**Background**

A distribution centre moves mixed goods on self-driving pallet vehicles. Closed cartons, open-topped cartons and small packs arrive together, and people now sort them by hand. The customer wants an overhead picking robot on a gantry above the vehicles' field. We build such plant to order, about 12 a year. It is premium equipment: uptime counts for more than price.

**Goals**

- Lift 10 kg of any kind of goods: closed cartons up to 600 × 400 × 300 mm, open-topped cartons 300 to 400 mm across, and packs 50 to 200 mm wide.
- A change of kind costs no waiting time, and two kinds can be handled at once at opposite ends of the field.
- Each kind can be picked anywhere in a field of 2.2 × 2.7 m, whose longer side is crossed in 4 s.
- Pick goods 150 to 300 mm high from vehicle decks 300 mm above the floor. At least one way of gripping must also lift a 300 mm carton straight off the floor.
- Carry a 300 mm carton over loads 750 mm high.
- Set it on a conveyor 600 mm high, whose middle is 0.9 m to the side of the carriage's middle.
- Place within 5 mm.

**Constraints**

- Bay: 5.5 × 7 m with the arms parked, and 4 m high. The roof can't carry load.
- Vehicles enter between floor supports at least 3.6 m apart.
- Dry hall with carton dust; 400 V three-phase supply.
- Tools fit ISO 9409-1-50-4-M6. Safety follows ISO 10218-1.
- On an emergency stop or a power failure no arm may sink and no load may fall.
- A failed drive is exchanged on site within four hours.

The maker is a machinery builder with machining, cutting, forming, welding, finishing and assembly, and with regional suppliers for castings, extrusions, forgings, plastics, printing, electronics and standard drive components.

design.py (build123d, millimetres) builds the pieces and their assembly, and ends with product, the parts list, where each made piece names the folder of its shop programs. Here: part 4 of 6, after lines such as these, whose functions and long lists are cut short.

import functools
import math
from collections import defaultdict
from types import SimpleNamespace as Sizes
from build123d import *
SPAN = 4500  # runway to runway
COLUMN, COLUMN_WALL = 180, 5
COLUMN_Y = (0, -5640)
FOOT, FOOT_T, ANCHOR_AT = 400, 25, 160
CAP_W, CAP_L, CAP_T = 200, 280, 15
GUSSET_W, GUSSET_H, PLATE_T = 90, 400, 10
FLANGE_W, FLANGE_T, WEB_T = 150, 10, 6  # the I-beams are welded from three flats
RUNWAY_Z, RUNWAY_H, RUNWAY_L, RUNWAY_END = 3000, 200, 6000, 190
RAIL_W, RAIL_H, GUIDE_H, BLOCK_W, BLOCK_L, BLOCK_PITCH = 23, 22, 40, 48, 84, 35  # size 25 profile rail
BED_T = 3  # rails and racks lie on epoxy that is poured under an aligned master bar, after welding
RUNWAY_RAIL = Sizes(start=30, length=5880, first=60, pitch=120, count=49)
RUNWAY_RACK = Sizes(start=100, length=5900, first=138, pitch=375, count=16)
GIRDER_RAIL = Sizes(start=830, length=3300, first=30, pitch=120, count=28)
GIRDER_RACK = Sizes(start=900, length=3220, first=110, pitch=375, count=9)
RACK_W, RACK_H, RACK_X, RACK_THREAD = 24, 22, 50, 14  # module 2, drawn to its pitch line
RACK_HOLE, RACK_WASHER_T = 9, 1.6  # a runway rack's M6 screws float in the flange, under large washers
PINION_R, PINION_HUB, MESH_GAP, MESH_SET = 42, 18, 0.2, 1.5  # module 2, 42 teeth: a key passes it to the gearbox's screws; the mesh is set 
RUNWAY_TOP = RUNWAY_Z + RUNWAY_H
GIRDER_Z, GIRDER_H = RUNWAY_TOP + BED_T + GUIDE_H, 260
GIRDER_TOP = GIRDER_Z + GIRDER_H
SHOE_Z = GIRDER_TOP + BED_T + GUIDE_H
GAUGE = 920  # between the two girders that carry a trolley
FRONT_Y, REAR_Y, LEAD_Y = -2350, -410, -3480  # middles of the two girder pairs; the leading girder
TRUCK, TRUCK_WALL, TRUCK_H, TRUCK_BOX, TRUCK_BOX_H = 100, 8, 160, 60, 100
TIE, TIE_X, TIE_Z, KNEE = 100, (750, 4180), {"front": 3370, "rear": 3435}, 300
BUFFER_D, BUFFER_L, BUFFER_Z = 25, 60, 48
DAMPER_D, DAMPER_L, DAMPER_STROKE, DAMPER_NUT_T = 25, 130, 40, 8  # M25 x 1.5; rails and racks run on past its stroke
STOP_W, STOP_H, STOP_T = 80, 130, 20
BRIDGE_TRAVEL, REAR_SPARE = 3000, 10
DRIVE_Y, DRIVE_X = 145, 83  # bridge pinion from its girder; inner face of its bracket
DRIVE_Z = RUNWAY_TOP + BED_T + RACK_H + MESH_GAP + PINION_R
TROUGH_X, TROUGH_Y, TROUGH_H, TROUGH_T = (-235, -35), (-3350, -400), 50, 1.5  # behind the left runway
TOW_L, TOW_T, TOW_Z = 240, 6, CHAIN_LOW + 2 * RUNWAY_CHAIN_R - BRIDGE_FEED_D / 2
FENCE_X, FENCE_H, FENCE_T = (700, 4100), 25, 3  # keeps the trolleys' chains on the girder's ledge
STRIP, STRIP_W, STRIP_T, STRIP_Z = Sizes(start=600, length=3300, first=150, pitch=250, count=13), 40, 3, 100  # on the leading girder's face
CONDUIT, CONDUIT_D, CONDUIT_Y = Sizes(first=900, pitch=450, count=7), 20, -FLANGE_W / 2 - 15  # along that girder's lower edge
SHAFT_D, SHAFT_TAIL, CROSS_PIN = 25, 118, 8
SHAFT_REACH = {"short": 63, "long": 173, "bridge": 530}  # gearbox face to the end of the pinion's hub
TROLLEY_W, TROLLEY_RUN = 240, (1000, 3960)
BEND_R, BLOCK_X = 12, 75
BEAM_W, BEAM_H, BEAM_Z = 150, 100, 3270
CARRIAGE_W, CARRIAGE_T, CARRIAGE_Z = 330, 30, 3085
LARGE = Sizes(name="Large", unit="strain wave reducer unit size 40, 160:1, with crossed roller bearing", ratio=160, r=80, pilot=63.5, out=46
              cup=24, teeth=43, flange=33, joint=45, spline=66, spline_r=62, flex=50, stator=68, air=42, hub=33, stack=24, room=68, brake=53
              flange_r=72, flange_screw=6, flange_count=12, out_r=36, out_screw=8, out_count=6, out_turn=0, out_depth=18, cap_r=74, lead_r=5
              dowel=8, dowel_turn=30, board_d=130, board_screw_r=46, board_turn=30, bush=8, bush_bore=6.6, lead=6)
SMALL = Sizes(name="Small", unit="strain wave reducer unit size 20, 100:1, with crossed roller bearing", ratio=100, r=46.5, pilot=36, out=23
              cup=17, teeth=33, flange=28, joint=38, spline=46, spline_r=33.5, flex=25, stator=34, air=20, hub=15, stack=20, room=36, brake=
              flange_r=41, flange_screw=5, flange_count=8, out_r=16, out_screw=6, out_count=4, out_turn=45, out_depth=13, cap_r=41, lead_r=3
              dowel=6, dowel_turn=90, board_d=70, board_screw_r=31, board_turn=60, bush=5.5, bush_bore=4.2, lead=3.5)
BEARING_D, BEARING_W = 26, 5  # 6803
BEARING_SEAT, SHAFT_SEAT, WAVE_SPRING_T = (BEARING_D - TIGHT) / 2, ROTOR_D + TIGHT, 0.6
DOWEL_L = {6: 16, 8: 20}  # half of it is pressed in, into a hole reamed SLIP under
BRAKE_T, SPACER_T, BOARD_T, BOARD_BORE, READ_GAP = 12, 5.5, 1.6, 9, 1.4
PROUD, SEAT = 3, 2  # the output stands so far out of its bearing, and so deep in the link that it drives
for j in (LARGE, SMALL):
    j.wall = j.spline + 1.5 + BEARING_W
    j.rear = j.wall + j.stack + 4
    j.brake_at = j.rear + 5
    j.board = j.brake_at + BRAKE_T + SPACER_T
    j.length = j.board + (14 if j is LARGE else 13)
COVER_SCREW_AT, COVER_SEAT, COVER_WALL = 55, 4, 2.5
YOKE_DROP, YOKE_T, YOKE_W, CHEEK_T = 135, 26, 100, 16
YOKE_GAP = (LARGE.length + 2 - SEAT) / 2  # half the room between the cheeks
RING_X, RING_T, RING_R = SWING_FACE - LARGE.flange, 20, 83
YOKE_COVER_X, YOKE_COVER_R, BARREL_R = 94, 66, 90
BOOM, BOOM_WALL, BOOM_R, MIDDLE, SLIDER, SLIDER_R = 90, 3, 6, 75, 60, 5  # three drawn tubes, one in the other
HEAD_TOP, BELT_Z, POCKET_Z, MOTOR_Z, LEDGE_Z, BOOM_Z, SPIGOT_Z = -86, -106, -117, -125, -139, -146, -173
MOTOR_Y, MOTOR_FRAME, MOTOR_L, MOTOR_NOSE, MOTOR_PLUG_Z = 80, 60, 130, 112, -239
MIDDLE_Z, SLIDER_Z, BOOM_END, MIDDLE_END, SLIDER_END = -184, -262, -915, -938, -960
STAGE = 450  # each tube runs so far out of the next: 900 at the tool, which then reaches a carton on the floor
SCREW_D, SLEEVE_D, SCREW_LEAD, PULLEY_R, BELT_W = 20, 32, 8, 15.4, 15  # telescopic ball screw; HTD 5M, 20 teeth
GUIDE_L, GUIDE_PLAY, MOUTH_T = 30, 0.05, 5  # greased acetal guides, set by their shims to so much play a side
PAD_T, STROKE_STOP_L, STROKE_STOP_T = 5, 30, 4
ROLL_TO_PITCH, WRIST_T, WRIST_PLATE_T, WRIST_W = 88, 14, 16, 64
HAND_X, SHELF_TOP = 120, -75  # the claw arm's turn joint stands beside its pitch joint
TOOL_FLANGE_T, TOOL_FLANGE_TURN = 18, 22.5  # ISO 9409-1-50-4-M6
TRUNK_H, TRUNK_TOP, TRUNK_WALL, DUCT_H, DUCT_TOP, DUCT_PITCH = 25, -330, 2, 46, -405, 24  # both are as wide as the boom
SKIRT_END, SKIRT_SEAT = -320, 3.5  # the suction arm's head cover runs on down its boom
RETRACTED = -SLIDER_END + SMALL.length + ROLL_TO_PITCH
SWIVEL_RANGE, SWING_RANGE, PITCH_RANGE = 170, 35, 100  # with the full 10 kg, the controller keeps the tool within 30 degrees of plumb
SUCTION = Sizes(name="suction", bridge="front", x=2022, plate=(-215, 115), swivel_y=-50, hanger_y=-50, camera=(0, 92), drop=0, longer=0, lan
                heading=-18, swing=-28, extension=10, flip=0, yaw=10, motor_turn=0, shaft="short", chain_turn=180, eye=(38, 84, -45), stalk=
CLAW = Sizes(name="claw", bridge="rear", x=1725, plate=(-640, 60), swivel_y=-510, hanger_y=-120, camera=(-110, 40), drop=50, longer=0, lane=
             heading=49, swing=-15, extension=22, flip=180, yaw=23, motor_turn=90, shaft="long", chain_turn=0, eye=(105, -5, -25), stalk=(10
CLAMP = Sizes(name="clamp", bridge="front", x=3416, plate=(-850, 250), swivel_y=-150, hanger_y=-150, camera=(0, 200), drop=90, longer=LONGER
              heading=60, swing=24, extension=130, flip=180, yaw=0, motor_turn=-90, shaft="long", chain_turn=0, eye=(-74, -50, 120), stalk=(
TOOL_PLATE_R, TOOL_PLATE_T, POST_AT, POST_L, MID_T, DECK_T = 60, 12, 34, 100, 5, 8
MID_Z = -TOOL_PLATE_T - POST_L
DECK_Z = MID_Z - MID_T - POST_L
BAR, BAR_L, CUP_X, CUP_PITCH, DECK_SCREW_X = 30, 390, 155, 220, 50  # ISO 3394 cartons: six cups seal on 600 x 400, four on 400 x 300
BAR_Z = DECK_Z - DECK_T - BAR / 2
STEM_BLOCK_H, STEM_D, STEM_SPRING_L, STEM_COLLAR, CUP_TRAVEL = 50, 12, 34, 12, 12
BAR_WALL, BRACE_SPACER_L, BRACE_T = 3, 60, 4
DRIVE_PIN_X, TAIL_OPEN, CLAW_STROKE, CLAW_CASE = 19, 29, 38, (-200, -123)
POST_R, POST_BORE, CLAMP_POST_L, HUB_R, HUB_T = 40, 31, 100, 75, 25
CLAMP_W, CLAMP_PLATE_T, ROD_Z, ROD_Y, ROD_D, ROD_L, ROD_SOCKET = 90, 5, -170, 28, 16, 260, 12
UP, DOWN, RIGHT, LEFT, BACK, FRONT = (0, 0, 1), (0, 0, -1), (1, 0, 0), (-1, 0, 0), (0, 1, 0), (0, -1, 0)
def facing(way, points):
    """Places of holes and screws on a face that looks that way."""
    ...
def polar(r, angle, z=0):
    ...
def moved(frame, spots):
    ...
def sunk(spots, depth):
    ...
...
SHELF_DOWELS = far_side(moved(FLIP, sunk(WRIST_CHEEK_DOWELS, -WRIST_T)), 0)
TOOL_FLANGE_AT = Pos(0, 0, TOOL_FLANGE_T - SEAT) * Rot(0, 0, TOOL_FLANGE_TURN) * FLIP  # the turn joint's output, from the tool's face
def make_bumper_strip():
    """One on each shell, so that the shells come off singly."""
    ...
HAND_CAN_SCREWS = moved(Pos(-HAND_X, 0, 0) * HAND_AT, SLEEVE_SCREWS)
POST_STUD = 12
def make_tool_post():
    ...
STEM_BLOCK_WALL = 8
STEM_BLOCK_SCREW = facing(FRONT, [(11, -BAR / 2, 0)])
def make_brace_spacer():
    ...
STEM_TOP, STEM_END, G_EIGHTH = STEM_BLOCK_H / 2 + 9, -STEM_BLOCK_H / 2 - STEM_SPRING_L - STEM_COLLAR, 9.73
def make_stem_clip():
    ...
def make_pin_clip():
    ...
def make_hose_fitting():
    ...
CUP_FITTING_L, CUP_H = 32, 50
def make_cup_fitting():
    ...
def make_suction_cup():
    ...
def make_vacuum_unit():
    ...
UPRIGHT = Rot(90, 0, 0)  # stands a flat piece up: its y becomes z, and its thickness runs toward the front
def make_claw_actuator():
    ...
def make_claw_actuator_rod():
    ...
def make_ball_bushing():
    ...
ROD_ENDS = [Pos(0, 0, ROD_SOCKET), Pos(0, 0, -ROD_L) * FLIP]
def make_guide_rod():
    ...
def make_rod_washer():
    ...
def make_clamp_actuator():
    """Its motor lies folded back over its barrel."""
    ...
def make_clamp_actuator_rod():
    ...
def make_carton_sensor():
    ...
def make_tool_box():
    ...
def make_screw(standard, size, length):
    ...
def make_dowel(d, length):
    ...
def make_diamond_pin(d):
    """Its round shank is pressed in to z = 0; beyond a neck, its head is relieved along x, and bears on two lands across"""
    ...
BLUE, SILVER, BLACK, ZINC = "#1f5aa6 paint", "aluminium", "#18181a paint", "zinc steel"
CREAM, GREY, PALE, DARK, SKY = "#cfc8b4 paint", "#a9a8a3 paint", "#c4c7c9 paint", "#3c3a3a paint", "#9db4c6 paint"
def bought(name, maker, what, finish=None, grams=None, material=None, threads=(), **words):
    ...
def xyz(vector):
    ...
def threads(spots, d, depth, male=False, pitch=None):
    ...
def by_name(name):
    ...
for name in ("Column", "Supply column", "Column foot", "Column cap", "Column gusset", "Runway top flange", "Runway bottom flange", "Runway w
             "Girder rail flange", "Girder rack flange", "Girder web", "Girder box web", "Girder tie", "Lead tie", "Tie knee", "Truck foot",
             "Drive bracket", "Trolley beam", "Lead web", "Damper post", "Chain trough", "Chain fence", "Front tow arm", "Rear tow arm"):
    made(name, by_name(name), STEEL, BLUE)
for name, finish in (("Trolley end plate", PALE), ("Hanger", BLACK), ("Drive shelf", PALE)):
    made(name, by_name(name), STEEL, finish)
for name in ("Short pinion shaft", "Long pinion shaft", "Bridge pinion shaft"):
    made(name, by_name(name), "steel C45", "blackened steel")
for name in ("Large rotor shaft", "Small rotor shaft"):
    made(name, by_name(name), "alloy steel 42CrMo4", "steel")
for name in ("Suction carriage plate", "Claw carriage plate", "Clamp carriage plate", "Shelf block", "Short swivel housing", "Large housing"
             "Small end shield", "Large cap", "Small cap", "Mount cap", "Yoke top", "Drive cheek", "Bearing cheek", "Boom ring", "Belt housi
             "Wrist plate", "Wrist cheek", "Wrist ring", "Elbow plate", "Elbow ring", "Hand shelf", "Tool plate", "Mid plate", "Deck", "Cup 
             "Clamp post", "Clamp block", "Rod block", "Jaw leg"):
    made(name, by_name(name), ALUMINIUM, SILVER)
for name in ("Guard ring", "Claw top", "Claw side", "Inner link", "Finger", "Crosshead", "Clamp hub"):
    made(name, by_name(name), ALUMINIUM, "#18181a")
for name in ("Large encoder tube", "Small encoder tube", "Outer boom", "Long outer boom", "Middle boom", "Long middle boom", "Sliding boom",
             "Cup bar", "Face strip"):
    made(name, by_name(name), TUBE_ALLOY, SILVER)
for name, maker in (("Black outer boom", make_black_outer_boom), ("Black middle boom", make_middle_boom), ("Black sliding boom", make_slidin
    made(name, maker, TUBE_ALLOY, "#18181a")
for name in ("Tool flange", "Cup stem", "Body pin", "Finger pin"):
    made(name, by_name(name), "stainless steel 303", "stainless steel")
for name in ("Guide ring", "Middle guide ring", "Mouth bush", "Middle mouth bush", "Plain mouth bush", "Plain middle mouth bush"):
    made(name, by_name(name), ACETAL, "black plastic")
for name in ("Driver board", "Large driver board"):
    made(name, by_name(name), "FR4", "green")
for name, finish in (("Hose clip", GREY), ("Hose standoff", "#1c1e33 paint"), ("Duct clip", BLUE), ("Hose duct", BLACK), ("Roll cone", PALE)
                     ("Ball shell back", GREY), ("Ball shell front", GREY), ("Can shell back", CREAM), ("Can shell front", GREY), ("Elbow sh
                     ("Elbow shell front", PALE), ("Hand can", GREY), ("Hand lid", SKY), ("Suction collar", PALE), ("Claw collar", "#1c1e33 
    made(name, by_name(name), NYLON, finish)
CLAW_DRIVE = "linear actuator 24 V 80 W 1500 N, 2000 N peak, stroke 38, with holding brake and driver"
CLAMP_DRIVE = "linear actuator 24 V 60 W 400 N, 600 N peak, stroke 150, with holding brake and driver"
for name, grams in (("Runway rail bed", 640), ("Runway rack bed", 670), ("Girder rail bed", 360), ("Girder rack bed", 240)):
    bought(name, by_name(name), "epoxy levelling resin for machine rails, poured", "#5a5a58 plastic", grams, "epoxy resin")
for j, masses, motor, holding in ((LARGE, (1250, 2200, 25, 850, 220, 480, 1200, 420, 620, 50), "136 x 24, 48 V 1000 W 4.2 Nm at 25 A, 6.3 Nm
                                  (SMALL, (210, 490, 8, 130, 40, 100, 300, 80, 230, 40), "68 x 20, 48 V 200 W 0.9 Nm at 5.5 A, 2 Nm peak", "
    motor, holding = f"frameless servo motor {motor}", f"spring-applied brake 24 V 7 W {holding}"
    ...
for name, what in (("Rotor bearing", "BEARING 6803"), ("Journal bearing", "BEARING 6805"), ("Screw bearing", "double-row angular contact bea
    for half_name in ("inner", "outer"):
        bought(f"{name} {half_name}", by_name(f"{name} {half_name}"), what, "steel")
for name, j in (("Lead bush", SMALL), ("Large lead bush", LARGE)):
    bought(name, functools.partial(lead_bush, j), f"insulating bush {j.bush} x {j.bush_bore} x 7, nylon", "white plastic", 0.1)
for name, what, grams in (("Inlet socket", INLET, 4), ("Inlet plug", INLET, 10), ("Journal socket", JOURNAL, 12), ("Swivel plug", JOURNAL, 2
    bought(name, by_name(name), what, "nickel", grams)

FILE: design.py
bought("Stroke stop", make_stroke_stop, "urethane stop 44 x 30 x 4 on a tapped steel lug", "#c58a1c plastic", 30, threads=threads(sunk(STROKE_STOP_SCREWS, BOOM_WALL), 5, STROKE_STOP_T))
for name in ("Guide shim", "Middle guide shim", "Mouth shim", "Middle mouth shim"):
    bought(name, by_name(name), "laminated polyester shim strip 30 x 1, peels by 0.05, cut to length", "white plastic", 6, "PET")
bought("Bumper strip", make_bumper_strip, "self-adhesive bumper tape 16 x 2.6", "black rubber", 10, "rubber")
bought("Tool post", make_tool_post, "hexagon standoff M6 x 100, aluminium", SILVER, 39, threads=[*threads([Pos(0, 0, POST_STUD)], 6, POST_STUD, True), *threads(facing(DOWN, [(0, 0, -POST_L)]), 6, 16)])
bought("Brace spacer", make_brace_spacer, "spacer sleeve 5.3 x 10 x 60, aluminium", SILVER, 9)
bought("Board spacer", make_board_spacer, "spacer sleeve 3.2 x 6 x 5.5, brass", "nickel", 1)
bought("Stem clip", make_stem_clip, "DIN6799 10")
bought("Pin clip", make_pin_clip, "DIN6799 6")
bought("Hose fitting", make_hose_fitting, "push-in fitting M8 x 1 for 6 hose", "nickel", 10, threads=threads([Location()], 8, 5, True, 1))
CUP = "bellows suction cup 64, polyurethane, with filter fitting G1/8 and self-closing check valve"  # a cup that finds no carton shuts itself off; the valve isn't drawn
bought("Cup fitting", make_cup_fitting, CUP, "#e0863a plastic", 22, threads=threads([Pos(0, 0, 6)], G_EIGHTH, 6, True, 0.907))
bought("Suction cup", make_suction_cup, CUP, "#1b2c8f rubber", 30, "rubber")
bought("Vacuum unit", make_vacuum_unit, "electric vacuum generator 24 V 100 W, 48 L/min, with valve, filter and vacuum switch", DARK, 1100, threads=threads(PUMP_SCREWS, 4, 9))
bought("Claw actuator", make_claw_actuator, CLAW_DRIVE, BLACK, 560, threads=threads(across(CLAW_CASE_SCREWS), 5, 10))
bought("Claw actuator rod", make_claw_actuator_rod, CLAW_DRIVE, "steel", 40, threads=threads([Pos(0, 0, CLAW_CASE[1])], 6, 15))
bought("Clamp actuator", make_clamp_actuator, CLAMP_DRIVE, BLACK, 600)
bought("Clamp actuator rod", make_clamp_actuator_rod, CLAMP_DRIVE, "steel", 120, threads=threads([Location()], 6, 15))
bought("Ball bushing", make_ball_bushing, "linear ball bushing LM16UU", "steel", 70)
bought("Guide rod", make_guide_rod, f"hardened linear shaft {ROD_D} x {ROD_L + ROD_SOCKET}, both ends tapped M6", "chrome", 425, threads=threads(ROD_ENDS, 6, 15))
bought("Rod washer", make_rod_washer, "large washer 6.6 x 22 x 2", ZINC, 5)
bought("Carton sensor", make_carton_sensor, "ultrasonic sensor 24 V 1 W with horn", "#a39a86 plastic", 60)
bought("Tool box", make_tool_box, "tool connector box 24 V and fieldbus", PALE, 120, threads=threads(sunk(TOOL_BOX_SCREWS, HUB_T), 4, 8))
for name, d, length in (("Cross pin", CROSS_PIN, 40), ("Flange dowel", 6, 14), ("Drive pin", 6, 40), *[(f"Dowel {d}", d, length) for d, length in DOWEL_L.items()]):
    bought(name, functools.partial(make_dowel, d, length), f"ISO2338 {d}x{length}")
for d, grams in ((6, 3), (8, 7)):
    bought(f"Diamond pin {d}", functools.partial(make_diamond_pin, d), f"diamond locating pin {d} x {DOWEL_L[d]}, hardened and ground, shank m6, head g6", "steel", grams)

# ------------------------------------------------------------------ assembly
# Screws in metal, and the lock nuts, are set with medium threadlocker. "glue" on a round seat is retaining compound.
PLACES, BODIES, BRIDGE_DRIVES = defaultdict(list), defaultdict(list, frame=[]), defaultdict(list)
JOINS, JOINTS, STOPS, LOOPS, COUPLES, DRIVES, SPRINGS, TOOLS, CABLES = ([] for _ in range(9))


def way(frame, direction):
    return xyz((frame * Pos(direction)).position - frame.position)


def point(frame, at=(0, 0, 0)):
    return xyz((frame * Pos(at)).position)


def copy(name, place, body):
    PLACES[name].append(place)
    BODIES[body].append(f"{name}-{len(PLACES[name])}")
    return BODIES[body][-1]


def place_of(name):
    piece, number = name.rsplit("-", 1)
    return PLACES[piece][int(number) - 1]


def join(kind, first, *others):
    JOINS.extend([first, other, kind] for other in others)


def joint(name, kind, on, moves, frame, axis, limits=None, **words):
    JOINTS.append({"name": name, "type": kind, "on": on, "moves": moves, "at": point(frame), "axis": way(frame, axis), **({"range": list(limits)} if limits else {}), **words})


def stop(name, at, *between):
    STOPS.append({"joint": name, "at": at, "between": list(between)})


def drive(name, by, rated, peak, speed):
    DRIVES.append({"joint": name, "by": list(by), "rated": rated, "peak": peak, "speed": speed, "brake": True})


def cap_screw(size, length, standard="ISO4762"):
    label = f"{size}x{length}" if standard == "TAPPING" else f"M{size}x{length}"
    name = {"ISO4762": "Cap screw", "ISO7380": "Button screw", "TAPPING": "Tapping screw"}[standard] + " " + label
    bought(name, functools.partial(make_screw, standard, size, length), f"{standard} {label}")
    return name


class Bench:
    """The steps by which one group is put together; places and directions are given in its frame."""

    def __init__(self, name, body, frame=Location()):
        self.name, self.body, self.frame, self.steps = name, body, frame, []

    def step(self, copies, come=None, travel=0, **words):
        self.steps.append({"put": list(copies), **({"from": way(self.frame, come), "travel": travel} if come else {}), **words})
        return copies

    def place(self, name, at=Location(), body=None):
        return copy(name, self.frame * at, body or self.body)

    def fit(self, name, at=Location(), come=None, travel=0, body=None, **words):
        return self.step([self.place(name, at, body)], come, travel, **words)[0]

    def fit_all(self, name, places, come, travel, body=None):
        return self.step([self.place(name, at, body) for at in places], come, travel)

    def screw_in(self, name, spots, travel, body=None):
        sides = defaultdict(list)
        for spot in spots:
            sides[tuple(way(spot, UP))].append(spot)
        return [c for come, side in sides.items() for c in self.fit_all(name, side, come, travel, body)]

    def screw(self, size, length, spots, body=None, standard="ISO4762"):
        return self.screw_in(cap_screw(size, length, standard), spots, length + 2, body)

    def dowels(self, host, d, spots, body=None):
        join("press", host, *self.screw_in(f"Dowel {d}", sunk(spots, DOWEL_L[d] / 2), DOWEL_L[d], body))

    def link(self, name, piece, j, output, at=Location(), body=None):
        """A link that sits on a joint's output, as a group: its two diamond pins are pressed in while it lies on the press table."""
        group = self.aside(name, at, body)
        group.piece = group.fit(piece)
        join("press", group.piece, *group.screw_in(f"Diamond pin {j.dowel}", moved(output, output_dowels(j)), DOWEL_L[j.dowel]))
        return group

    def earth(self, at):
        """A lug on bare metal, under a screw of its own."""
        self.fit("Earth lug", at, way(at, UP), 10)
        self.screw(5, 8, sunk([at], -1))

    def damper(self, at, **words):
        unit = self.fit("Damper", at, way(at, UP), DAMPER_L, **words)
        self.fit("Damper nut", at, way(at, UP), BUFFER_L + 2, **words)
        return unit

    def screw_rail(self, at, track, blocks):
        """A block that stands over one of the rail's screws is pushed aside for it."""
        clear = []
        for spot in track_spots(track):
            offsets = {name: ((self.frame * at).inverse() * place_of(name)).position.X - spot.position.X for name in blocks}
            aside = {name: way(self.frame * at, (math.copysign(BLOCK_L / 2 + 10, x) - x, 0, 0)) for name, x in offsets.items() if abs(x) < BLOCK_L / 2 + 8}
            if aside:
                self.fit(cap_screw(6, 25), at * spot, UP, 27, aside=aside)
            else:
                clear.append(at * spot)
        self.screw(6, 25, clear)

    def bed(self, name, at, flange):
        join("glue", flange, self.fit(name, at, in_place="poured"))

    def plug_in(self, name, inlet, body):
        at = self.frame.inverse() * inlet
        self.fit(name, at, way(at, UP), 5 * SOCKET_DEPTH if name == "Swing plug" else SOCKET_DEPTH + 2, body)

    def view(self, frame, body=None):
        """The same steps, with places given in another frame."""
        other = Bench(self.name, body or self.body, frame)
        other.steps = self.steps
        return other

    def aside(self, name, at=Location(), body=None):
        return Bench(name, body or self.body, self.frame * at)

    def take(self, group, come=None, travel=0):
        self.steps.append({"group": group.name, "steps": group.steps})
        self.step(["@" + group.name], come, travel)


def i_beam(bench, bottom, web, top, height, turn=Location()):
    """Two flanges fillet-welded to a web."""
    low = bench.fit(bottom, Pos(0, 0, FLANGE_T / 2))
    middle = bench.fit(web, Pos(0, 0, height / 2) * UPRIGHT, UP, 50)
    high = bench.fit(top, Pos(0, 0, height - FLANGE_T / 2) * turn, UP, 50)
    join("weld", middle, low, high)
    return low, middle, high


STOP_ACROSS_X = Rot(0, 0, 90) * UPRIGHT  # an end stop that faces +x
GIRDERS = {"front": (LEAD_Y, FRONT_Y - GAUGE / 2, FRONT_Y + GAUGE / 2), "rear": (REAR_Y - GAUGE / 2, REAR_Y + GAUGE / 2)}
BRIDGE_GAP = GIRDERS["rear"][0] - GIRDERS["front"][-1] - TRUCK - BUFFER_L
FRONT_RANGE, REAR_RANGE = (BRIDGE_GAP - BRIDGE_TRAVEL, BRIDGE_GAP), (REAR_SPARE - BRIDGE_TRAVEL, REAR_SPARE)
SIDES = ((0, 1), (SPAN, -1))  # x of each runway, and the way to the middle


def build_column(site, x, y):
    bench = site.aside(f"column {x} {y}", Pos(x, y, 0))
    supply = x == 0 and y == COLUMN_Y[1]
    foot = bench.fit("Column foot")
    post = bench.fit("Supply column" if supply else "Column", come=UP, travel=50)
    join("weld", post, foot, bench.fit("Column cap", Pos(0, 0, RUNWAY_Z - CAP_T), UP, 50))
    for turn in (0, 90, 180, 270):
        join("weld", bench.fit("Column gusset", Rot(0, 0, turn) * Pos(COLUMN / 2, 0, FOOT_T) * UPRIGHT, polar(1, turn), 120), post, foot)
    if supply:
        bench.step([bench.place("Supply box"), bench.place("Stop button", facing(FRONT, [(0, -COLUMN / 2 - 90, 1440)])[0])], FRONT, 50)
        bench.screw(5, 10, sunk(SUPPLY_SCREWS, -4))
        bench.earth(COLUMN_EARTH_AT)
    site.take(bench, UP, 100)


def build_runway(site, x, inward):
    bench = site.aside(f"runway {x}", Pos(x, RUNWAY_END, RUNWAY_Z) * Rot(0, 0, -90))
    low, _, top = i_beam(bench, "Runway bottom flange", "Runway web", "Runway top flange", RUNWAY_H, Location() if inward > 0 else FLIP)
    reach = TRUCK / 2 + BUFFER_L
    rear_at = Pos(RUNWAY_END - GIRDERS["rear"][1] - REAR_SPARE - reach - STOP_T, -inward * 22, RUNWAY_H) * STOP_ACROSS_X
    front_at = Pos(RUNWAY_END - LEAD_Y - FRONT_RANGE[0] + reach + STOP_T, -inward * 22, RUNWAY_H) * HALF_TURN * STOP_ACROSS_X
    join("weld", top, *bench.fit_all("End stop", [rear_at, front_at], UP, 50))
    if inward > 0:
        for y in (TROUGH_Y[1], TROUGH_Y[1] - TROUGH_L):
            join("weld", low, bench.view(site.frame).fit("Chain trough", Pos(x, y, RUNWAY_Z + FLANGE_T) * UPRIGHT, LEFT, 60))
    site.take(bench, UP, 100)
    site.screw(10, 25, [spot for y in COLUMN_Y for spot in moved(Pos(x, y, RUNWAY_Z - CAP_T), CAP_SCREWS)])
    rail_at, rack_at = (Pos(x + aside, RUNWAY_END - track.start, RUNWAY_TOP + BED_T) * Rot(0, 0, -90) for aside, track in ((0, RUNWAY_RAIL), (inward * RACK_X, RUNWAY_RACK)))
    site.bed("Runway rail bed", rail_at, top)
    site.bed("Runway rack bed", rack_at, top)
    blocks = [site.place("Guide block", Pos(x, y, GIRDER_Z) * Rot(0, 0, 90), f"{name} bridge") for name, ys in GIRDERS.items() for y in ys]
    site.step([site.place("Runway rail", rail_at), *blocks], UP, 60)
    rack = site.fit("Runway rack", rack_at, UP, 60)
    site.screw_rail(rail_at, RUNWAY_RAIL, blocks)
    under = moved(rack_at, sunk(RACK_THREADS, -BED_T - FLANGE_T))
    site.fit_all("Rack washer", under, DOWN, 5)
    site.screw(6, 25, sunk(under, -RACK_WASHER_T))
    return Sizes(rack=rack, dampers=[site.damper(bench.frame * front_at * STOP_BUFFER[0]), site.damper(bench.frame * rear_at * STOP_BUFFER[0], aside={blocks[-1]: [0, -DAMPER_L, 0]})])


def gear_drive(bench, name, at, shaft, thickness, rack, follows, sign, bearing_at=None):
    """Gear motor behind a plate of that thickness, with shaft and pinion pinned to its hollow output."""
    body, reach = f"{name} pinion", SHAFT_REACH[shaft]
    unit = bench.aside(f"{name} gear motor", at)
    motor = unit.step([unit.place("Gear motor"), unit.place("Gear motor output", body=body)])
    axle = unit.fit(f"{shaft.capitalize()} pinion shaft", come=UP, travel=130, body=body)
    pins = [unit.fit("Cross pin", Pos(0, 20, PINION_HUB / 2 - SHAFT_TAIL) * UPRIGHT, BACK, 45, body)]
    local = bench.view(bench.frame * at)
    if bearing_at:
        rings = local.step([local.place("Flange bearing", Pos(0, 0, bearing_at)), local.place("Flange bearing insert", Pos(0, 0, bearing_at), body)], DOWN, 40)
        local.screw(8, 25, sunk(GEARBOX_SCREWS, -bearing_at - thickness))
    local.take(unit, DOWN, reach + 10)
    local.screw(8, 25 if thickness == PLATE_T else 45, sunk(GEARBOX_SCREWS, -thickness))
    pinion = local.fit("Pinion", Pos(0, 0, reach), UP, 45, body)
    pins.append(local.fit("Cross pin", Pos(0, 20, reach - PINION_HUB / 2) * UPRIGHT, BACK, 45, body))
    for pin, hub in zip(pins, (motor[1], pinion)):
        join("press", hub, pin)  # tight in both walls of the hub, which a vee block backs; a push fit in the shaft
    joint(body, "hinge", bench.body, body, local.frame, UP)
    COUPLES.append({"follows": body, "drive": follows, "ratio": round(sign * math.degrees(1 / PINION_R), 4), "between": [pinion, rack], "unit": True})
    return motor

def build_bridge(site, name, runways):
    body, ys = f"{name} bridge", GIRDERS[name]
    bench, webs, trucks, tops, lows = site.aside(body, body=body), [], [], [], []
    for k, y in enumerate(ys):
        carries = y != LEAD_Y
        girder = bench.aside(f"girder {y:.0f}", Pos(TRUCK / 2, y, GIRDER_Z))
        lower = ("Girder rack flange", "Girder box web") if y == ys[-2] else ("Girder flange", "Girder web" if carries else "Lead web")
        low, web, top = i_beam(girder, *lower, "Girder rail flange" if carries else "Girder flange", GIRDER_H)
        for x, inward in SIDES:
            truck = girder.aside(f"truck {x} {y:.0f}", Pos(x - TRUCK / 2, 0, 0) * Rot(0, 0, 90 - 90 * inward))
            foot = truck.fit("Truck foot")
            post = truck.fit("Damper post" if y == GIRDERS["rear"][0] else "Truck post", come=UP, travel=30)
            stiffener = truck.fit("Truck stiffener", Pos(-TRUCK / 2 - TRUCK_BOX / 2, 0, PLATE_T), UP, 30)
            join("weld", foot, post, stiffener, low)
            join("weld", post, web)
            if y == ys[-2] and inward > 0:
                join("weld", stiffener, truck.fit(f"{name.capitalize()} tow arm", Pos(0, 0, TOW_Z - TOW_T - GIRDER_Z), LEFT, 30))
            girder.take(truck, (-inward, 0, 0), 50)
            trucks.append(post)
            if k == 0:  # the drives hang ahead of the front bridge, and inside the rear one
                out = -1 if name == "front" else 1
                for face in (DRIVE_X, DRIVE_X + SHAFT_REACH["bridge"] - SHAFT_REACH["short"])[:2 if name == "front" else 1]:
                    plane = Plane((x - TRUCK / 2 + inward * (face - PLATE_T / 2) - out * PLATE_T / 2, out * DRIVE_Y, DRIVE_Z - GIRDER_Z), x_dir=(0, out, 0), z_dir=(out, 0, 0))
                    join("weld", girder.fit("Drive bracket", plane.location, (0, out, 0), 100), web, low, top)
        if y == ys[-2]:
            join("weld", low, girder.fit("Chain fence", Pos(FENCE_X[0] - TRUCK / 2, (FLANGE_W - FENCE_T) / 2, FLANGE_T + FENCE_H / 2) * UPRIGHT, BACK, 20))
            girder.fit("Bridge box", BRIDGE_BOX_AT, BACK, 80)
            girder.screw(4, 12, moved(BRIDGE_BOX_AT, sunk(JUNCTION_SCREWS, -WEB_T)))
            girder.earth(BRIDGE_BOX_AT * EARTH_AT)
        if not carries:
            strip_at = Pos(STRIP.start - TRUCK / 2, -(WEB_T + STRIP_T) / 2, STRIP_Z) * UPRIGHT
            girder.fit("Face strip", strip_at, FRONT, 90)
            girder.screw(5, 8, moved(strip_at, track_spots(STRIP, STRIP_T / 2)), standard="ISO7380")
        if k:
            ties = bench.fit_all("Lead tie" if ys[k - 1] == LEAD_Y else "Girder tie", [Pos(x, y - WEB_T / 2, TIE_Z[name]) * UPRIGHT for x in TIE_X], BACK, 100)
            for one in ties:
                join("weld", one, webs[-1], web)
        bench.take(girder, BACK, 100)
        webs.append(web)
        tops.append(top)
        lows.append(low)
    if name == "front":
        knee = bench.fit("Tie knee", Pos(TIE_X[0] - TIE / 2, ys[-1] - WEB_T / 2, TIE_Z[name] - TIE / 2 + 15) * HALF_TURN, (-1, -1, 0), 150)
        join("weld", knee, ties[0], webs[-1])
    reach = TROLLEY_W / 2 + BUFFER_L + STOP_T
    stops_at = [Pos(TROLLEY_RUN[0] - reach, ys[-1], GIRDER_TOP) * STOP_ACROSS_X, Pos(TROLLEY_RUN[1] + reach, ys[-1], GIRDER_TOP) * HALF_TURN * STOP_ACROSS_X]
    join("weld", tops[-1], *bench.fit_all("End stop", stops_at, UP, 50))
    for y, top in zip(ys[-2:], tops[-2:]):
        rail_at = Pos(GIRDER_RAIL.start, y, GIRDER_TOP + BED_T)
        bench.bed("Girder rail bed", rail_at, top)
        blocks = [bench.place("Guide block", Pos(arm.x + x, y, SHOE_Z), f"{arm.name} trolley") for arm in (SUCTION, CLAW, CLAMP) if arm.bridge == name for x in both(BLOCK_X)]
        bench.step([bench.place("Girder rail", rail_at), *blocks], UP, 60)
        bench.screw_rail(rail_at, GIRDER_RAIL, blocks)
    rack_at = Pos(GIRDER_RACK.start, ys[-2] + FLANGE_W / 2 - RACK_H / 2 - 2, GIRDER_Z - BED_T)
    bench.bed("Girder rack bed", rack_at * FLIP, lows[-2])
    rack = bench.fit("Girder rack", rack_at, DOWN, 40)
    bench.screw(6, 25, moved(rack_at * FLIP, track_spots(GIRDER_RACK)))
    motors = []
    for (x, inward), runway in zip(SIDES, runways):
        shaft = "bridge" if name == "front" else "short"
        extra = SHAFT_REACH[shaft] - SHAFT_REACH["short"]
        plane = Plane((x + inward * (DRIVE_X + extra), ys[0] + (DRIVE_Y if name == "rear" else -DRIVE_Y), DRIVE_Z), x_dir=DOWN if name == "front" else UP, z_dir=(-inward, 0, 0))
        BRIDGE_DRIVES[name].append(plane.location)
        motors.append(gear_drive(bench, f"{body} {'left' if inward > 0 else 'right'}", plane.location, shaft, PLATE_T, runway.rack, body, inward, extra))
    if name == "front":
        clips_at = [Plane((x, LEAD_Y + CONDUIT_Y, GIRDER_Z + FLANGE_T / 2), x_dir=BACK, z_dir=RIGHT).location for x in stations(CONDUIT, 0)]
        for clip in bench.fit_all("Conduit clip", clips_at, FRONT, 25):
            join("clamp", clip, lows[0])
    buffers = [bench.damper(at * STOP_BUFFER[0]) for at in stops_at]
    bench.screw_in("Buffer", [Pos(x, y, GIRDER_Z) * TRUCK_BUFFER[0] for y in ys[1:] for x, _ in SIDES], 15)
    site.take(bench, UP, 400)
    site.screw(6, 16, [spot for y in ys for x, _ in SIDES for spot in moved(Pos(x, y, GIRDER_Z + PLATE_T), BLOCK_SCREWS)], body)
    drive(body, motors[0], 1020, 3000, 1000)  # two gear motors run in step, and these are the forces of both; "by" names the left one
    return Sizes(rack=rack, buffers=buffers, first_truck=trucks[0], last_truck=trucks[-2], y=(ys[-2] + ys[-1]) / 2)


def build_trolley(site, arm, bridge):
    body = f"{arm.name} trolley"
    bench = site.aside(body, Pos(arm.x, bridge.y, 0), body)
    beam = bench.fit("Trolley beam", Pos(0, 0, BEAM_Z + BEAM_H / 2) * UPRIGHT)
    ends = [bench.fit("Trolley end plate", turn, come, 50) for turn, come in ((Location(), BACK), (HALF_TURN, FRONT))]
    hangers = [bench.fit("Hanger", Rot(0, 0, turn) * Pos(BEAM_W / 2, side * arm.hanger_y, CARRIAGE_Z + CARRIAGE_T) * STOP_ACROSS_X, (side, 0, 0), 50) for turn, side in ((0, 1), (180, -1))]
    join("weld", beam, *ends, *hangers)
    bench.screw_in("Feed gland", [HALF_TURN * TROLLEY_FEED_AT], PLATE_T + 2)
    site.take(bench, UP, 500)
    site.screw(6, 16, [spot for turn in (Location(), HALF_TURN) for at in SHOE_BLOCKS for spot in moved(Pos(arm.x, bridge.y, PLATE_T) * turn * at, BLOCK_SCREWS)], body)
    arm.end_plate = ends[0]


def rotary_joint(j, name, frame, output_frame, fixed, output, cap, sign=1, outlet=0):
    """Builds one joint on the bench; sign is -1 where the housing, not the output, belongs to the link that moves; outlet turns its socket."""
    size, body = j.name, f"{name} rotor"
    bench, turning = Bench(f"{name} joint", fixed, frame), frame.inverse() * output_frame

    def bearing(on, depth, come):
        return on.step([on.place("Rotor bearing inner", Pos(0, 0, -depth), body), on.place("Rotor bearing outer", Pos(0, 0, -depth))], come, 40)

    housing = bench.fit(f"{size} housing")
    front = bearing(bench, j.wall, DOWN)
    winding = bench.fit(f"{size} stator", come=DOWN, travel=35)
    spindle = bench.aside(f"{name} spindle", body=body)
    shaft = spindle.fit(f"{size} rotor shaft")
    magnets = spindle.fit(f"{size} rotor", come=DOWN, travel=50)
    bench.take(spindle, DOWN, 60)
    bench.fit("Wave spacer", Pos(0, 0, BEARING_W - j.wall), UP, 30, body)
    wave = bench.fit(f"{size} wave generator", come=UP, travel=30, body=body)  # the shaft's bare rear end stands on the press table
    rear_bearing = j.rear + BEARING_W - 2
    back = bearing(bench, rear_bearing, DOWN)
    end = bench.aside(f"{name} shield")
    shield = end.fit(f"{size} end shield")
    end.fit("Wave spring", Pos(0, 0, -rear_bearing - WAVE_SPRING_T), UP, 10)
    join("glue", shield, end.fit("Large lead bush" if j is LARGE else "Lead bush", Pos(lead_spot(j, j.brake_at)[0].position), DOWN, 10))
    bench.take(end, DOWN, 30)
    disc, coil = bench.step([bench.place(f"{size} brake disc", body=body), bench.place(f"{size} brake")], DOWN, 20)
    motor_ring = bench.fit("Motor encoder ring", Pos(0, 0, -j.board), DOWN, 10, body)
    driven = [bench.place(f"{size} {part}", turning, output) for part in ("output ring", "flexspline")]
    bench.step([*driven, *[bench.place(f"{size} {part}") for part in ("outer ring", "circular spline", "lip seal")]], UP, 30)
    tube = bench.fit(f"{size} encoder tube", turning, UP, j.board, output)
    output_ring_copy = bench.fit("Output encoder ring", Pos(0, 0, -j.board), DOWN, 10, output)
    bench.fit_all("Board spacer", [Pos(spot.position) for spot in board_spots(j, j.board)], DOWN, 10)
    if j is LARGE:
        join("glue", coil, bench.fit("Gap pad", Pos(0, 0, -j.board), DOWN, 10))
    bench.fit("Large driver board" if j is LARGE else "Driver board", Pos(0, 0, -j.board) * FLIP, DOWN, 10)
    bench.screw(3, 25, board_spots(j, j.board + BOARD_T))
    cover, inlet = bench.aside(f"{name} cap"), (JOURNAL_END if j is LARGE else SIDE_INLET[0]) * Rot(0, 0, outlet)
    join("glue", cover.fit(cap), cover.fit("Journal socket" if j is LARGE else "Inlet socket", inlet, way(inlet, UP), 15))
    bench.take(cover, DOWN, 30)
    bench.screw(4, 40, cap_spots(j, j.length - 4.5))
    join("press", shaft, front[0], back[0], wave)
    join("press", housing, front[1])
    join("glue", housing, winding)
    join("glue", shield, back[1])
    join("glue", shaft, magnets, disc, motor_ring)
    join("glue", tube, driven[0], output_ring_copy)
    joint(body, "hinge", fixed, body, frame, UP)
    COUPLES.append({"follows": body, "drive": name, "ratio": -sign * j.ratio, "between": [wave, driven[1]], "unit": True})
    bench.motor, bench.inlet = (winding, magnets), frame * inlet
    joint_leads(j, fixed, frame)
    return bench


def lay_out(arm, bridge):
    """The frames of the arm's links, as it stands."""
    arm.carriage = Pos(arm.x, bridge.y, CARRIAGE_Z)
    arm.yoke = arm.carriage * Pos(0, arm.swivel_y, -arm.drop - PROUD - YOKE_DROP) * Rot(0, 0, arm.heading)
    arm.boom = arm.yoke * Rot(arm.swing, 0, 0)
    arm.middle = arm.boom * Pos(0, 0, -arm.extension)
    arm.slider = arm.middle * Pos(0, 0, -arm.extension)
    arm.fork = arm.slider * Pos(0, 0, -RETRACTED - arm.longer) * Rot(0, 0, arm.flip)
    arm.girder = bridge.y - GAUGE / 2
    arm.pitch = arm.swing if arm.flip else -arm.swing
    arm.hand = arm.fork * Rot(arm.pitch, 0, 0)
    arm.turn = arm.hand * (HAND_AT * HALF_TURN if arm is CLAW else TURN_AT)
    arm.tool = Pos(arm.turn.position - Vector(0, 0, TOOL_FLANGE_T - SEAT)) * Rot(0, 0, arm.yaw)


LARGE_TORQUE = 500, 750  # 4.2 and 6.3 Nm x 160 x 0.75; the clamp arm, fully out at 35 degrees with 10 kg, asks 410, and 490 with its tool level


def build_carriage(arm):
    name, title = arm.name, arm.name.capitalize()
    bench = Bench(f"{name} arm", f"{name} trolley", arm.carriage)
    swivel = rotary_joint(LARGE, f"{name} swivel", arm.carriage * swivel_at(arm), arm.yoke * SWIVEL_OUTPUT, f"{name} trolley", f"{name} yoke", "Large cap")
    arm.plate_copy = bench.fit(f"{title} carriage plate")
    if arm.drop:
        bench.fit("Short swivel housing" if arm is CLAW else "Long swivel housing", swivel_at(arm), DOWN, 20)
        bench.screw(6, 40, moved(Pos(0, arm.swivel_y, CARRIAGE_T), SWIVEL_SCREWS))
    bench.take(swivel, UP, 140)
    bench.screw(6, 45, moved(swivel_at(arm), flange_spots(LARGE, RING_T)))
    bench.plug_in("Swivel plug", swivel.inlet, bench.body)
    arm.inlets = {"swivel": swivel.inlet}
    bench.fit("Junction box", junction_at(arm), UP, 20)
    bench.screw(4, 30, moved(junction_at(arm), sunk(JUNCTION_SCREWS, 5 - CARRIAGE_T)))
    bench.earth(junction_at(arm) * EARTH_AT)
    bench.fit("Depth camera", Pos(*arm.camera, 0), DOWN, 20)
    bench.screw(4, 35, moved(Pos(*arm.camera, CARRIAGE_T), CAMERA_SCREWS))
    if arm is CLAMP:
        arm.absorber = bench.screw_in("Shock absorber", ABSORBER_AT, 20)[0]
    # The two arms of the front bridge lean into each other's zone: the controller runs the clamp arm off before the suction arm turns round.
    interlock = {"after": {"clamp trolley": TROLLEY_RUN[1] - CLAMP.x}} if arm is SUCTION else {}
    joint(f"{name} swivel", "hinge", f"{name} trolley", f"{name} yoke", arm.yoke, DOWN, both(SWIVEL_RANGE), **interlock)
    drive(f"{name} swivel", swivel.motor, *LARGE_TORQUE, 90)
    return bench


def build_telescope(bench, arm):
    """Ball screw, the two moving tubes, belt housing and outer tube; gives the copies that joints and stops name."""
    name, tint = arm.name, {"suction": "", "claw": "Black ", "clamp": "Long "}[arm.name]
    screw, sleeve, side = f"{name} screw", f"{name} sleeve", Rot(0, 0, arm.chain_turn)
    middle, inner = bench.view(arm.middle, f"{name} middle"), bench.view(arm.slider, f"{name} slider")
    spindle, nut, quill, quill_nut = bench.step([bench.place("Ball screw", body=screw), middle.place("Ball nut"), middle.place("Screw sleeve", body=sleeve), inner.place("Sleeve nut")])
    inner.fit("Sleeve nut carrier", come=DOWN, travel=STAGE + 60)
    inner.screw(5, 40, sunk(SLEEVE_NUT_SCREWS, -SLEEVE_CARRIER_H))
    carrier = middle.fit("Nut carrier", come=UP, travel=arm.extension + 130)
    middle.screw(5, 20, sunk(NUT_SCREWS, NUT_Z[1] - CARRIER_TOP + 6))
    for stage, tube, kind, screws, length in ((inner, "sliding", "Guide", CARRIER_SCREWS, 8), (middle, "middle", "Middle guide", MIDDLE_SCREWS, 10)):
        group = stage.aside(f"{name} {tube} boom")
        group.fit(f"{tint}{tube} boom".capitalize())
        group.fit(f"{kind} shim", come=UP, travel=35)
        stage.take(group, DOWN, arm.extension + arm.longer + MIDDLE_Z - SLIDER_END + 10)
        for turn, pair in ((HALF_TURN, screws[2:]), (Location(), screws[:2])):
            guide = stage.fit(f"{kind} ring", turn, way(turn, polar(1, 45)), 60)
            stage.screw(5, length, pair, standard="ISO7380")
    head = bench.aside(f"{name} belt housing")
    housing = head.fit("Belt housing")
    head.dowels(housing, 8, RING_DOWELS)
    disc = head.step([head.place("Screw brake disc", body=screw), head.place("Screw brake")], DOWN, 25)[0]
    head.screw(3, 16, sunk(SCREW_BRAKE_SCREWS, 5 - SCREW_BRAKE_T))
    pad = head.fit("Top stop", Pos(0, 0, CARRIER_TOP), DOWN, 10)
    rings = head.step([head.place("Screw bearing inner", Pos(0, 0, SCREW_BEARING.bottom), screw), head.place("Screw bearing outer", Pos(0, 0, SCREW_BEARING.bottom))], UP, 60)
    bench.take(head, UP, 90)
    bench.fit("Lock nut", Pos(0, 0, SCREW_BEARING.top), UP, 40, screw)
    outer = bench.aside(f"{name} outer boom")
    tube = outer.fit(f"{tint}outer boom".capitalize())
    (clip, lug_turn, heights), mouth = CLIPS[name], BOOM_END - arm.longer
    bands = [outer.fit(clip, Pos(0, 0, z) * side, DOWN, z - mouth + 20) for z in heights]
    trunk_at = side if arm is SUCTION else Pos(0, (BOOM + TRUNK_H) / 2, 0)
    trunk = outer.fit({"suction": "Hose duct", "claw": "Black cable trunk", "clamp": "Cable trunk"}[name], trunk_at, UP, TRUNK_TOP - mouth + 20)
    for band in bands:
        join("clamp", band, tube, trunk)
    outer.screw(2.9, 16, [Pos(0, 0, z) * side * Rot(0, 0, lug_turn) * CLIP_SCREW[0] for z in heights], standard="TAPPING")
    ends = outer.fit_all("Stroke stop", [Location(), HALF_TURN], DOWN, STOP_Z - mouth + 10)
    outer.screw(5, 6, [*STROKE_STOP_SCREWS, *moved(HALF_TURN, STROKE_STOP_SCREWS)], standard="ISO7380")
    for part in ("Mouth shim", "Plain mouth bush", "Mouth bush"):
        outer.fit(part, Pos(0, 0, mouth) * side, DOWN, 35)
    outer.screw(5, 6, mouth_screws(BOOM, mouth), standard="ISO7380")
    chain_bracket(outer, side * CHAIN_ENDS[0] * Pos(0, 0, mouth - MOUTH_T))
    bench.take(outer, DOWN, 2 * arm.extension + arm.longer - SLIDER_END + BOOM_Z + 10)
    bench.screw(6, 12, BOOM_SCREWS, standard="ISO7380")
    join("glue", tube, bench.fit("Brake lead grommet", SCREW_BRAKE_LEAD[0], BACK, 5))
    for part in ("Middle mouth shim", "Plain middle mouth bush", "Middle mouth bush"):
        middle.fit(part, Pos(0, 0, MIDDLE_END - arm.longer) * side, DOWN, arm.extension + MIDDLE_END - SLIDER_END + 35)
    middle.screw(5, 6, mouth_screws(MIDDLE, MIDDLE_END - arm.longer), standard="ISO7380")
    collar_at = Pos(0, 0, SLIDER_END - arm.longer) * side
    collar = inner.aside(f"{name} collar", collar_at)
    collar.fit(f"{name.capitalize()} collar")
    chain_bracket(collar, CHAIN_ENDS[1] * Pos(0, 0, COLLAR_Z[0]))
    inner.take(collar, DOWN, 20)
    join("glue", housing, pad, rings[1])
    join("glue", spindle, disc)
    return Sizes(spindle=spindle, nut=nut, quill=quill, quill_nut=quill_nut, carrier=carrier, pad=pad, guide=guide, stop=ends[0])


def chain_bracket(bench, at):
    bench.fit("Chain bracket", at, DOWN, 10)
    bench.screw(2.9, 13, moved(at, sunk(BRACKET_SCREWS, -BRACKET_T)), standard="TAPPING")


def build_boom(arm):
    name, title = arm.name, arm.name.capitalize()
    boom, middle, slider, screw, sleeve, motor = (f"{name} {part}" for part in ("boom", "middle", "slider", "screw", "sleeve", "extension rotor"))
    bench = Bench(boom, boom, arm.boom)
    tubes = build_telescope(bench, arm)
    servo = bench.step([bench.place("Extension motor", Pos(0, MOTOR_Y, 0)), bench.place("Extension motor shaft", Pos(0, MOTOR_Y, 0), motor)],
                       path=[way(arm.boom, move) for move in ((0, 0, -35), (0, 100, 0))])
    bench.fit_all("Washer", sunk(MOTOR_SCREWS, MOTOR_Z - HEAD_TOP), UP, 5)
    bench.screw(5, 50, sunk(MOTOR_SCREWS, MOTOR_Z - HEAD_TOP - 1))
    pulleys = bench.step([bench.place("Screw pulley", Pos(0, 0, BELT_Z), screw), bench.place("Motor pulley", Pos(0, MOTOR_Y, BELT_Z), motor)], UP, 35)
    belt = bench.fit("Belt", Pos(0, 0, BELT_Z), in_place="wound")  # an endless belt, laid over the pulleys while the motor is loose
    swing = rotary_joint(LARGE, f"{name} swing", arm.boom * SWING_AT, arm.yoke * SWING_AT, boom, f"{name} yoke", "Large cap", -1)
    copy_of_ring = copy("Boom ring", arm.boom, boom)
    swing.step([copy_of_ring], UP, 35)
    swing.screw(6, 45, flange_spots(LARGE, RING_T))
    bench.take(swing, RIGHT, 20)
    bench.screw(8, 25, sunk(RING_SCREWS, 8.5 - RING_T))
    for cover, side in (("motor", 1), ("head", -1)):
        bench.fit(f"{title} {cover} cover", come=(0, side, 0), travel=130)
        bench.screw(4, 12, sunk(HEAD_COVER_SCREWS[side], -COVER_SEAT))
    if arm is SUCTION:
        bench.screw(4, 6, sunk(SKIRT_SCREW, -SKIRT_SEAT), standard="ISO7380")
    for shaft, wheel in zip((tubes.spindle, servo[1]), pulleys):
        join("glue", shaft, wheel)  # the flat drives it; retaining compound keeps it on
    first, second, stroke = f"{name} extension", f"{name} second stage", (-arm.extension, STAGE - arm.extension)
    joint(f"{name} swing", "hinge", f"{name} yoke", boom, arm.yoke, RIGHT, (-SWING_RANGE - arm.swing, SWING_RANGE - arm.swing))
    joint(first, "slide", boom, middle, arm.boom, DOWN, stroke)
    joint(second, "slide", middle, slider, arm.middle, DOWN, stroke)
    joint(screw, "hinge", boom, screw, arm.boom, UP)
    joint(sleeve, "hinge", middle, sleeve, arm.middle, UP)
    joint(motor, "hinge", boom, motor, arm.boom * Pos(0, MOTOR_Y, 0), UP)
    stop(first, stroke[0], tubes.carrier, tubes.pad)
    stop(first, stroke[1], tubes.guide, tubes.stop)
    stop(second, stroke[0], tubes.quill_nut, tubes.nut)
    stop(second, stroke[1], tubes.quill_nut, tubes.quill)
    COUPLES.append({"follows": screw, "drive": first, "ratio": 360 / SCREW_LEAD, "between": [tubes.spindle, tubes.nut], "unit": True})
    COUPLES.append({"follows": sleeve, "drive": screw, "ratio": 1, "between": [tubes.quill, tubes.spindle], "unit": True})
    COUPLES.append({"follows": second, "drive": sleeve, "ratio": SCREW_LEAD / 360, "between": [tubes.quill_nut, tubes.quill], "unit": True})
    COUPLES.append({"follows": motor, "drive": screw, "between": pulleys[::-1], "belt": belt})
    drive(f"{name} swing", swing.motor, *LARGE_TORQUE, 60)
    drive(first, servo, 1200, 3600, 400)  # 1.8 Nm on a lead of 8; the tool runs twice as far and as fast, with half the force
    arm.inlets["swing"] = swing.inlet
    return bench


def build_shoulder(bench, arm):
    title = arm.name.capitalize()
    yoke = bench.view(arm.yoke, f"{arm.name} yoke")
    top = yoke.link(f"{arm.name} yoke top", "Yoke top", LARGE, SWIVEL_OUTPUT)
    top.dowels(top.piece, 8, [*YOKE_DOWELS, *moved(HALF_TURN, YOKE_DOWELS)])
    yoke.take(top, DOWN, 20)
    yoke.screw(8, 30, moved(SWIVEL_OUTPUT, output_spots(LARGE, YOKE_T - SEAT - 8.5)))
    cheek_screws = sunk(YOKE_SCREWS, 8.5 - CHEEK_T)
    yoke.take(yoke.link(f"{arm.name} drive cheek", "Drive cheek", LARGE, SWING_AT), RIGHT, 20)
    yoke.screw(8, 25, cheek_screws)
    boom = build_boom(arm)
    yoke.take(boom, LEFT, 30)
    yoke.screw(8, 20, moved(SWING_AT, output_spots(LARGE, CHEEK_T - SEAT - 8.5)))
    far = yoke.aside(f"{arm.name} bearing cheek", HALF_TURN)
    cheek, at = far.fit("Bearing cheek"), Pos(YOKE_GAP, 0, 0) * Rot(0, 90, 0)
    rings = far.step([far.place("Journal bearing inner", at, boom.body), far.place("Journal bearing outer", at)], LEFT, 10)
    yoke.take(far, LEFT, 20)
    yoke.screw(8, 25, moved(HALF_TURN, cheek_screws))
    join("press", cheek, rings[1])
    for turn, come in ((Location(), RIGHT), (HALF_TURN, LEFT)):
        cap_at = turn * Pos(YOKE_COVER_X, 0, 0) * Rot(0, 90, 0)
        yoke.fit(f"{title} yoke cover", turn, come, 95)
        yoke.fit(f"{title} shoulder cap", cap_at, come, 10)
        yoke.screw(4, 20, moved(cap_at, SHOULDER_CAP_SCREWS))
    yoke.plug_in("Swing plug", arm.inlets["swing"], boom.body)


ROLL_TURN = -90  # puts the roll joint's socket on the chain's side

def build_wrist(bench, arm):
    name, title = arm.name, arm.name.capitalize()
    slider, fork_body, hand_body, tool = (f"{name} {part}" for part in ("slider", "fork", "hand", "tool"))
    fork = bench.view(arm.fork, fork_body)
    roll_at = Rot(0, 0, ROLL_TURN) * ROLL_AT
    arm.roll = arm.fork * roll_at
    roll = rotary_joint(SMALL, f"{name} roll", arm.roll, arm.fork * ROLL_AT, slider, fork_body, "Mount cap")
    roll.screw(5, 20, flange_spots(SMALL))
    fork.take(roll, DOWN, 25)
    fork.screw(6, 12, moved(arm.fork.inverse() * arm.slider, mount_screws(arm.longer)), slider, "ISO7380")
    if arm is not CLAMP:
        fork.fit("Roll cone" if arm is SUCTION else "Roll sleeve", roll_at, DOWN, 120, slider)
        fork.screw(4, 12, moved(roll_at, sunk(SLEEVE_SCREWS, -COVER_SEAT)), slider)
    fork.plug_in("Inlet plug", roll.inlet, slider)
    plate = fork.link(f"{name} wrist plate", "Elbow plate" if arm is CLAW else "Wrist plate", SMALL, ROLL_AT)
    plate.dowels(plate.piece, 6, ELBOW_DOWELS if arm is CLAW else WRIST_CHEEK_DOWELS)
    fork.take(plate, DOWN, 12)
    fork.screw(6, 16, moved(ROLL_AT, output_spots(SMALL, WRIST_PLATE_T - SEAT - 6.5)))
    hand, tilt = Bench(hand_body, hand_body, arm.hand), Rot(-arm.pitch, 0, 0)
    cheek_screws = moved(PITCH_AT, output_spots(SMALL, WRIST_T - SEAT - 6.5))
    turn = rotary_joint(SMALL, f"{name} turn", arm.turn, arm.tool * TOOL_FLANGE_AT, hand_body, tool, "Small cap" if arm is CLAW else "Mount cap", outlet=90 if arm is CLAW else -90)
    if arm is CLAW:
        arm.pitch_frame = arm.fork * FLIP * PITCH_AT
        pitch = rotary_joint(SMALL, f"{name} pitch", arm.pitch_frame, arm.hand * FLIP * PITCH_AT, fork_body, hand_body, "Small cap", outlet=-90)
        pitch.step([fork.place("Elbow ring")], UP, 30)
        pitch.screw(5, 35, flange_spots(SMALL, WRIST_T))
        fork.take(pitch, RIGHT, 30)
        fork.screw(6, 20, sunk(ELBOW_SCREWS, 6.5 - WRIST_T))
        fork.plug_in("Inlet plug", pitch.inlet, fork_body)
        for part, side in (("back", 1), ("front", -1)):
            fork.fit(f"Elbow shell {part}", come=(0, side, 0), travel=70)
        fork.screw(4, 12, sunk(across(ELBOW_COVER_SCREWS), -COVER_SEAT))
        hand.dowels(hand.fit("Hand shelf"), 6, SHELF_DOWELS)
        hand.take(hand.link(f"{name} wrist cheek", "Wrist cheek", SMALL, PITCH_AT, FLIP), LEFT, 12)
        hand.screw(6, 25, far_side(moved(FLIP, WRIST_CHEEK_SCREWS), 0))
        fork.take(hand, RIGHT, 20)
        hand = bench.view(arm.hand, hand_body)
        hand.screw(6, 16, moved(FLIP, cheek_screws))
        hand.take(turn, UP, 35)
        hand.screw(5, 35, moved(HAND_AT, flange_spots(SMALL, WRIST_T)))
        hand.plug_in("Inlet plug", turn.inlet, hand_body)
        can_at = Pos(HAND_X, 0, 0)
        hand.fit("Hand can", can_at, path=[way(arm.hand, move) for move in ((0, 0, 108), (140, 0, 0))])
        hand.screw(4, 12, moved(can_at, sunk(HAND_CAN_SCREWS, -COVER_SEAT)))
        hand.fit("Hand lid", can_at, UP, 20)
        hand.screw(2.9, 13, moved(can_at, sunk(LID_SCREWS, -5)), standard="TAPPING")
    else:
        arm.pitch_frame = arm.hand * PITCH_AT
        pitch = rotary_joint(SMALL, f"{name} pitch", arm.pitch_frame, arm.fork * PITCH_AT, hand_body, fork_body, "Small cap", -1, -90)
        hand.take(pitch)
        hand.fit("Wrist ring", come=RIGHT, travel=30)
        hand.screw(5, 35, moved(PITCH_AT, flange_spots(SMALL, WRIST_T)))
        if arm is SUCTION:
            turn.fit("Guard ring", Pos(0, 0, -SMALL.flange), UP, 30)
        turn.screw(5, *((35, flange_spots(SMALL, WRIST_T)) if arm is SUCTION else (20, flange_spots(SMALL))))
        hand.plug_in("Inlet plug", pitch.inlet, hand_body)
        hand.take(turn, DOWN, 30)
        hand.screw(6, 16, sunk(WRIST_RING_SCREWS, 6.5 - WRIST_T))
        hand.plug_in("Inlet plug", turn.inlet, hand_body)
        shells = [hand.fit(f"{'Ball' if arm is SUCTION else 'Can'} shell {part}", come=(0, side, 0), travel=80) for part, side in (("back", 1), ("front", -1))]
        hand.screw(4, 12, sunk(across(SHELL_SCREWS), -COVER_SEAT))
        if arm is CLAMP:
            for shell, at, come in zip(shells, (Location(), HALF_TURN), (BACK, FRONT)):
                join("glue", shell, hand.fit("Bumper strip", at, come, 75))
        hand.take(hand.link(f"{name} wrist cheek", "Wrist cheek", SMALL, PITCH_AT, tilt, fork_body), RIGHT, 12)
        hand.screw(6, 16, moved(tilt, cheek_screws), fork_body)
        fork.take(hand, RIGHT, 30)
        fork.screw(6, 20, sunk(WRIST_CHEEK_SCREWS, 6.5 - WRIST_T))
        fork.fit(f"{title} cheek cover", come=RIGHT, travel=25)
        fork.screw(4, 12, sunk(CHEEK_COVER_SCREWS, -COVER_SEAT))
    arm.inlets.update(roll=roll.inlet, pitch=pitch.inlet, turn=turn.inlet)
    end = bench.view(arm.tool, tool)
    flange = end.link(f"{name} tool flange", "Tool flange", SMALL, TOOL_FLANGE_AT)
    join("press", flange.piece, flange.fit("Flange dowel", TOOL_DOWEL[0] * Pos(0, 0, -8), DOWN, 15))
    end.take(flange, DOWN, 12)
    end.screw(6, 16, moved(TOOL_FLANGE_AT, output_spots(SMALL, TOOL_FLANGE_T - SEAT - 10)))
    joint(f"{name} roll", "hinge", slider, fork_body, arm.fork, DOWN, both(180))
    joint(f"{name} pitch", "hinge", fork_body, hand_body, arm.fork, RIGHT, (-PITCH_RANGE - arm.pitch, PITCH_RANGE - arm.pitch))
    joint(f"{name} turn", "hinge", hand_body, tool, arm.tool, DOWN, both(180))
    for part, unit, speed in (("roll", roll, 180), ("pitch", pitch, 120), ("turn", turn, 180)):
        drive(f"{name} {part}", unit.motor, 60, 107, speed)
    return end


CUPS = [Pos(0, y, BAR_Z) * Rot(0, 0, turn) * Pos(CUP_X, 0, 0) for y in BAR_Y for turn in (0, 180)]


def build_suction_tool(end):
    plate = end.fit("Tool plate", come=DOWN, travel=10)
    end.screw(6, 20, sunk(TOOL_SCREWS, -TOOL_PLATE_T))
    end.fit_all("Tool post", [Pos(spot.position.X, spot.position.Y, -TOOL_PLATE_T) for spot in POSTS], DOWN, 15)
    end.fit("Mid plate", Pos(0, 0, MID_Z - MID_T), DOWN, 10)
    end.fit_all("Tool post", [Pos(spot.position.X, spot.position.Y, MID_Z - MID_T) for spot in POSTS], DOWN, 15)
    frame, under = end.aside("suction frame"), Pos(0, 0, DECK_Z - DECK_T)
    frame.fit("Deck", under)
    frame.fit("Vacuum unit", Pos(0, 0, DECK_Z), UP, 20)
    frame.screw(4, 16, moved(under, PUMP_SCREWS))
    frame.fit_all("Cup bar", [Pos(0, y, BAR_Z) for y in BAR_Y], DOWN, 20)
    brace = BAR_Z + BAR / 2 - BAR_WALL - BRACE_SPACER_L
    frame.fit_all("Brace spacer", [Pos(spot.position.X, spot.position.Y, brace) for spot in DECK_SCREWS], DOWN, 35)
    frame.fit("Cup brace", Pos(0, 0, brace - BRACE_T), DOWN, 20)
    frame.screw(5, 75, moved(Pos(0, 0, brace - BRACE_T), DECK_SCREWS))
    for k, at in enumerate(CUPS):
        body, holder = f"cup {k + 1}", frame.view(frame.frame * at)
        guide = holder.fit("Stem block", come=RIGHT, travel=55)
        holder.screw(5, 45, sunk(STEM_BLOCK_SCREW, -STEM_BLOCK_WALL))
        plunger = holder.aside(f"stem {k + 1}", body=body)
        stem = plunger.fit("Cup stem")
        plunger.step([plunger.place("Cup fitting", Pos(0, 0, STEM_END)), plunger.place("Suction cup", Pos(0, 0, STEM_END - CUP_FITTING_L))], DOWN, 10)
        spring = plunger.fit("Stem spring", Pos(0, 0, STEM_END + STEM_COLLAR), UP, 100, end.body)
        holder.take(plunger, DOWN, 65)
        clip = holder.fit("Stem clip", Pos(0, 0, STEM_BLOCK_H / 2), LEFT, 20, body)
        holder.fit("Hose fitting", Pos(0, 0, STEM_TOP), UP, 10, body)
        join("snap", clip, stem)
        joint(body, "slide", end.body, body, holder.frame, UP, (0, CUP_TRAVEL))
        stop(body, 0, clip, guide)
        stop(body, CUP_TRAVEL, stem, guide)
        SPRINGS.append({"copy": spring, "from": [body, point(holder.frame, (0, 0, STEM_END + STEM_COLLAR))], "to": [end.body, point(holder.frame, (0, 0, -STEM_BLOCK_H / 2))]})
    end.take(frame, DOWN, 120)
    end.screw(6, 16, moved(under, POSTS))
    TOOLS.append({"on": plate, "at": point(end.frame, (0, 0, BAR_Z + STEM_END - CUP_FITTING_L - CUP_H)), "payload_kg": 10})
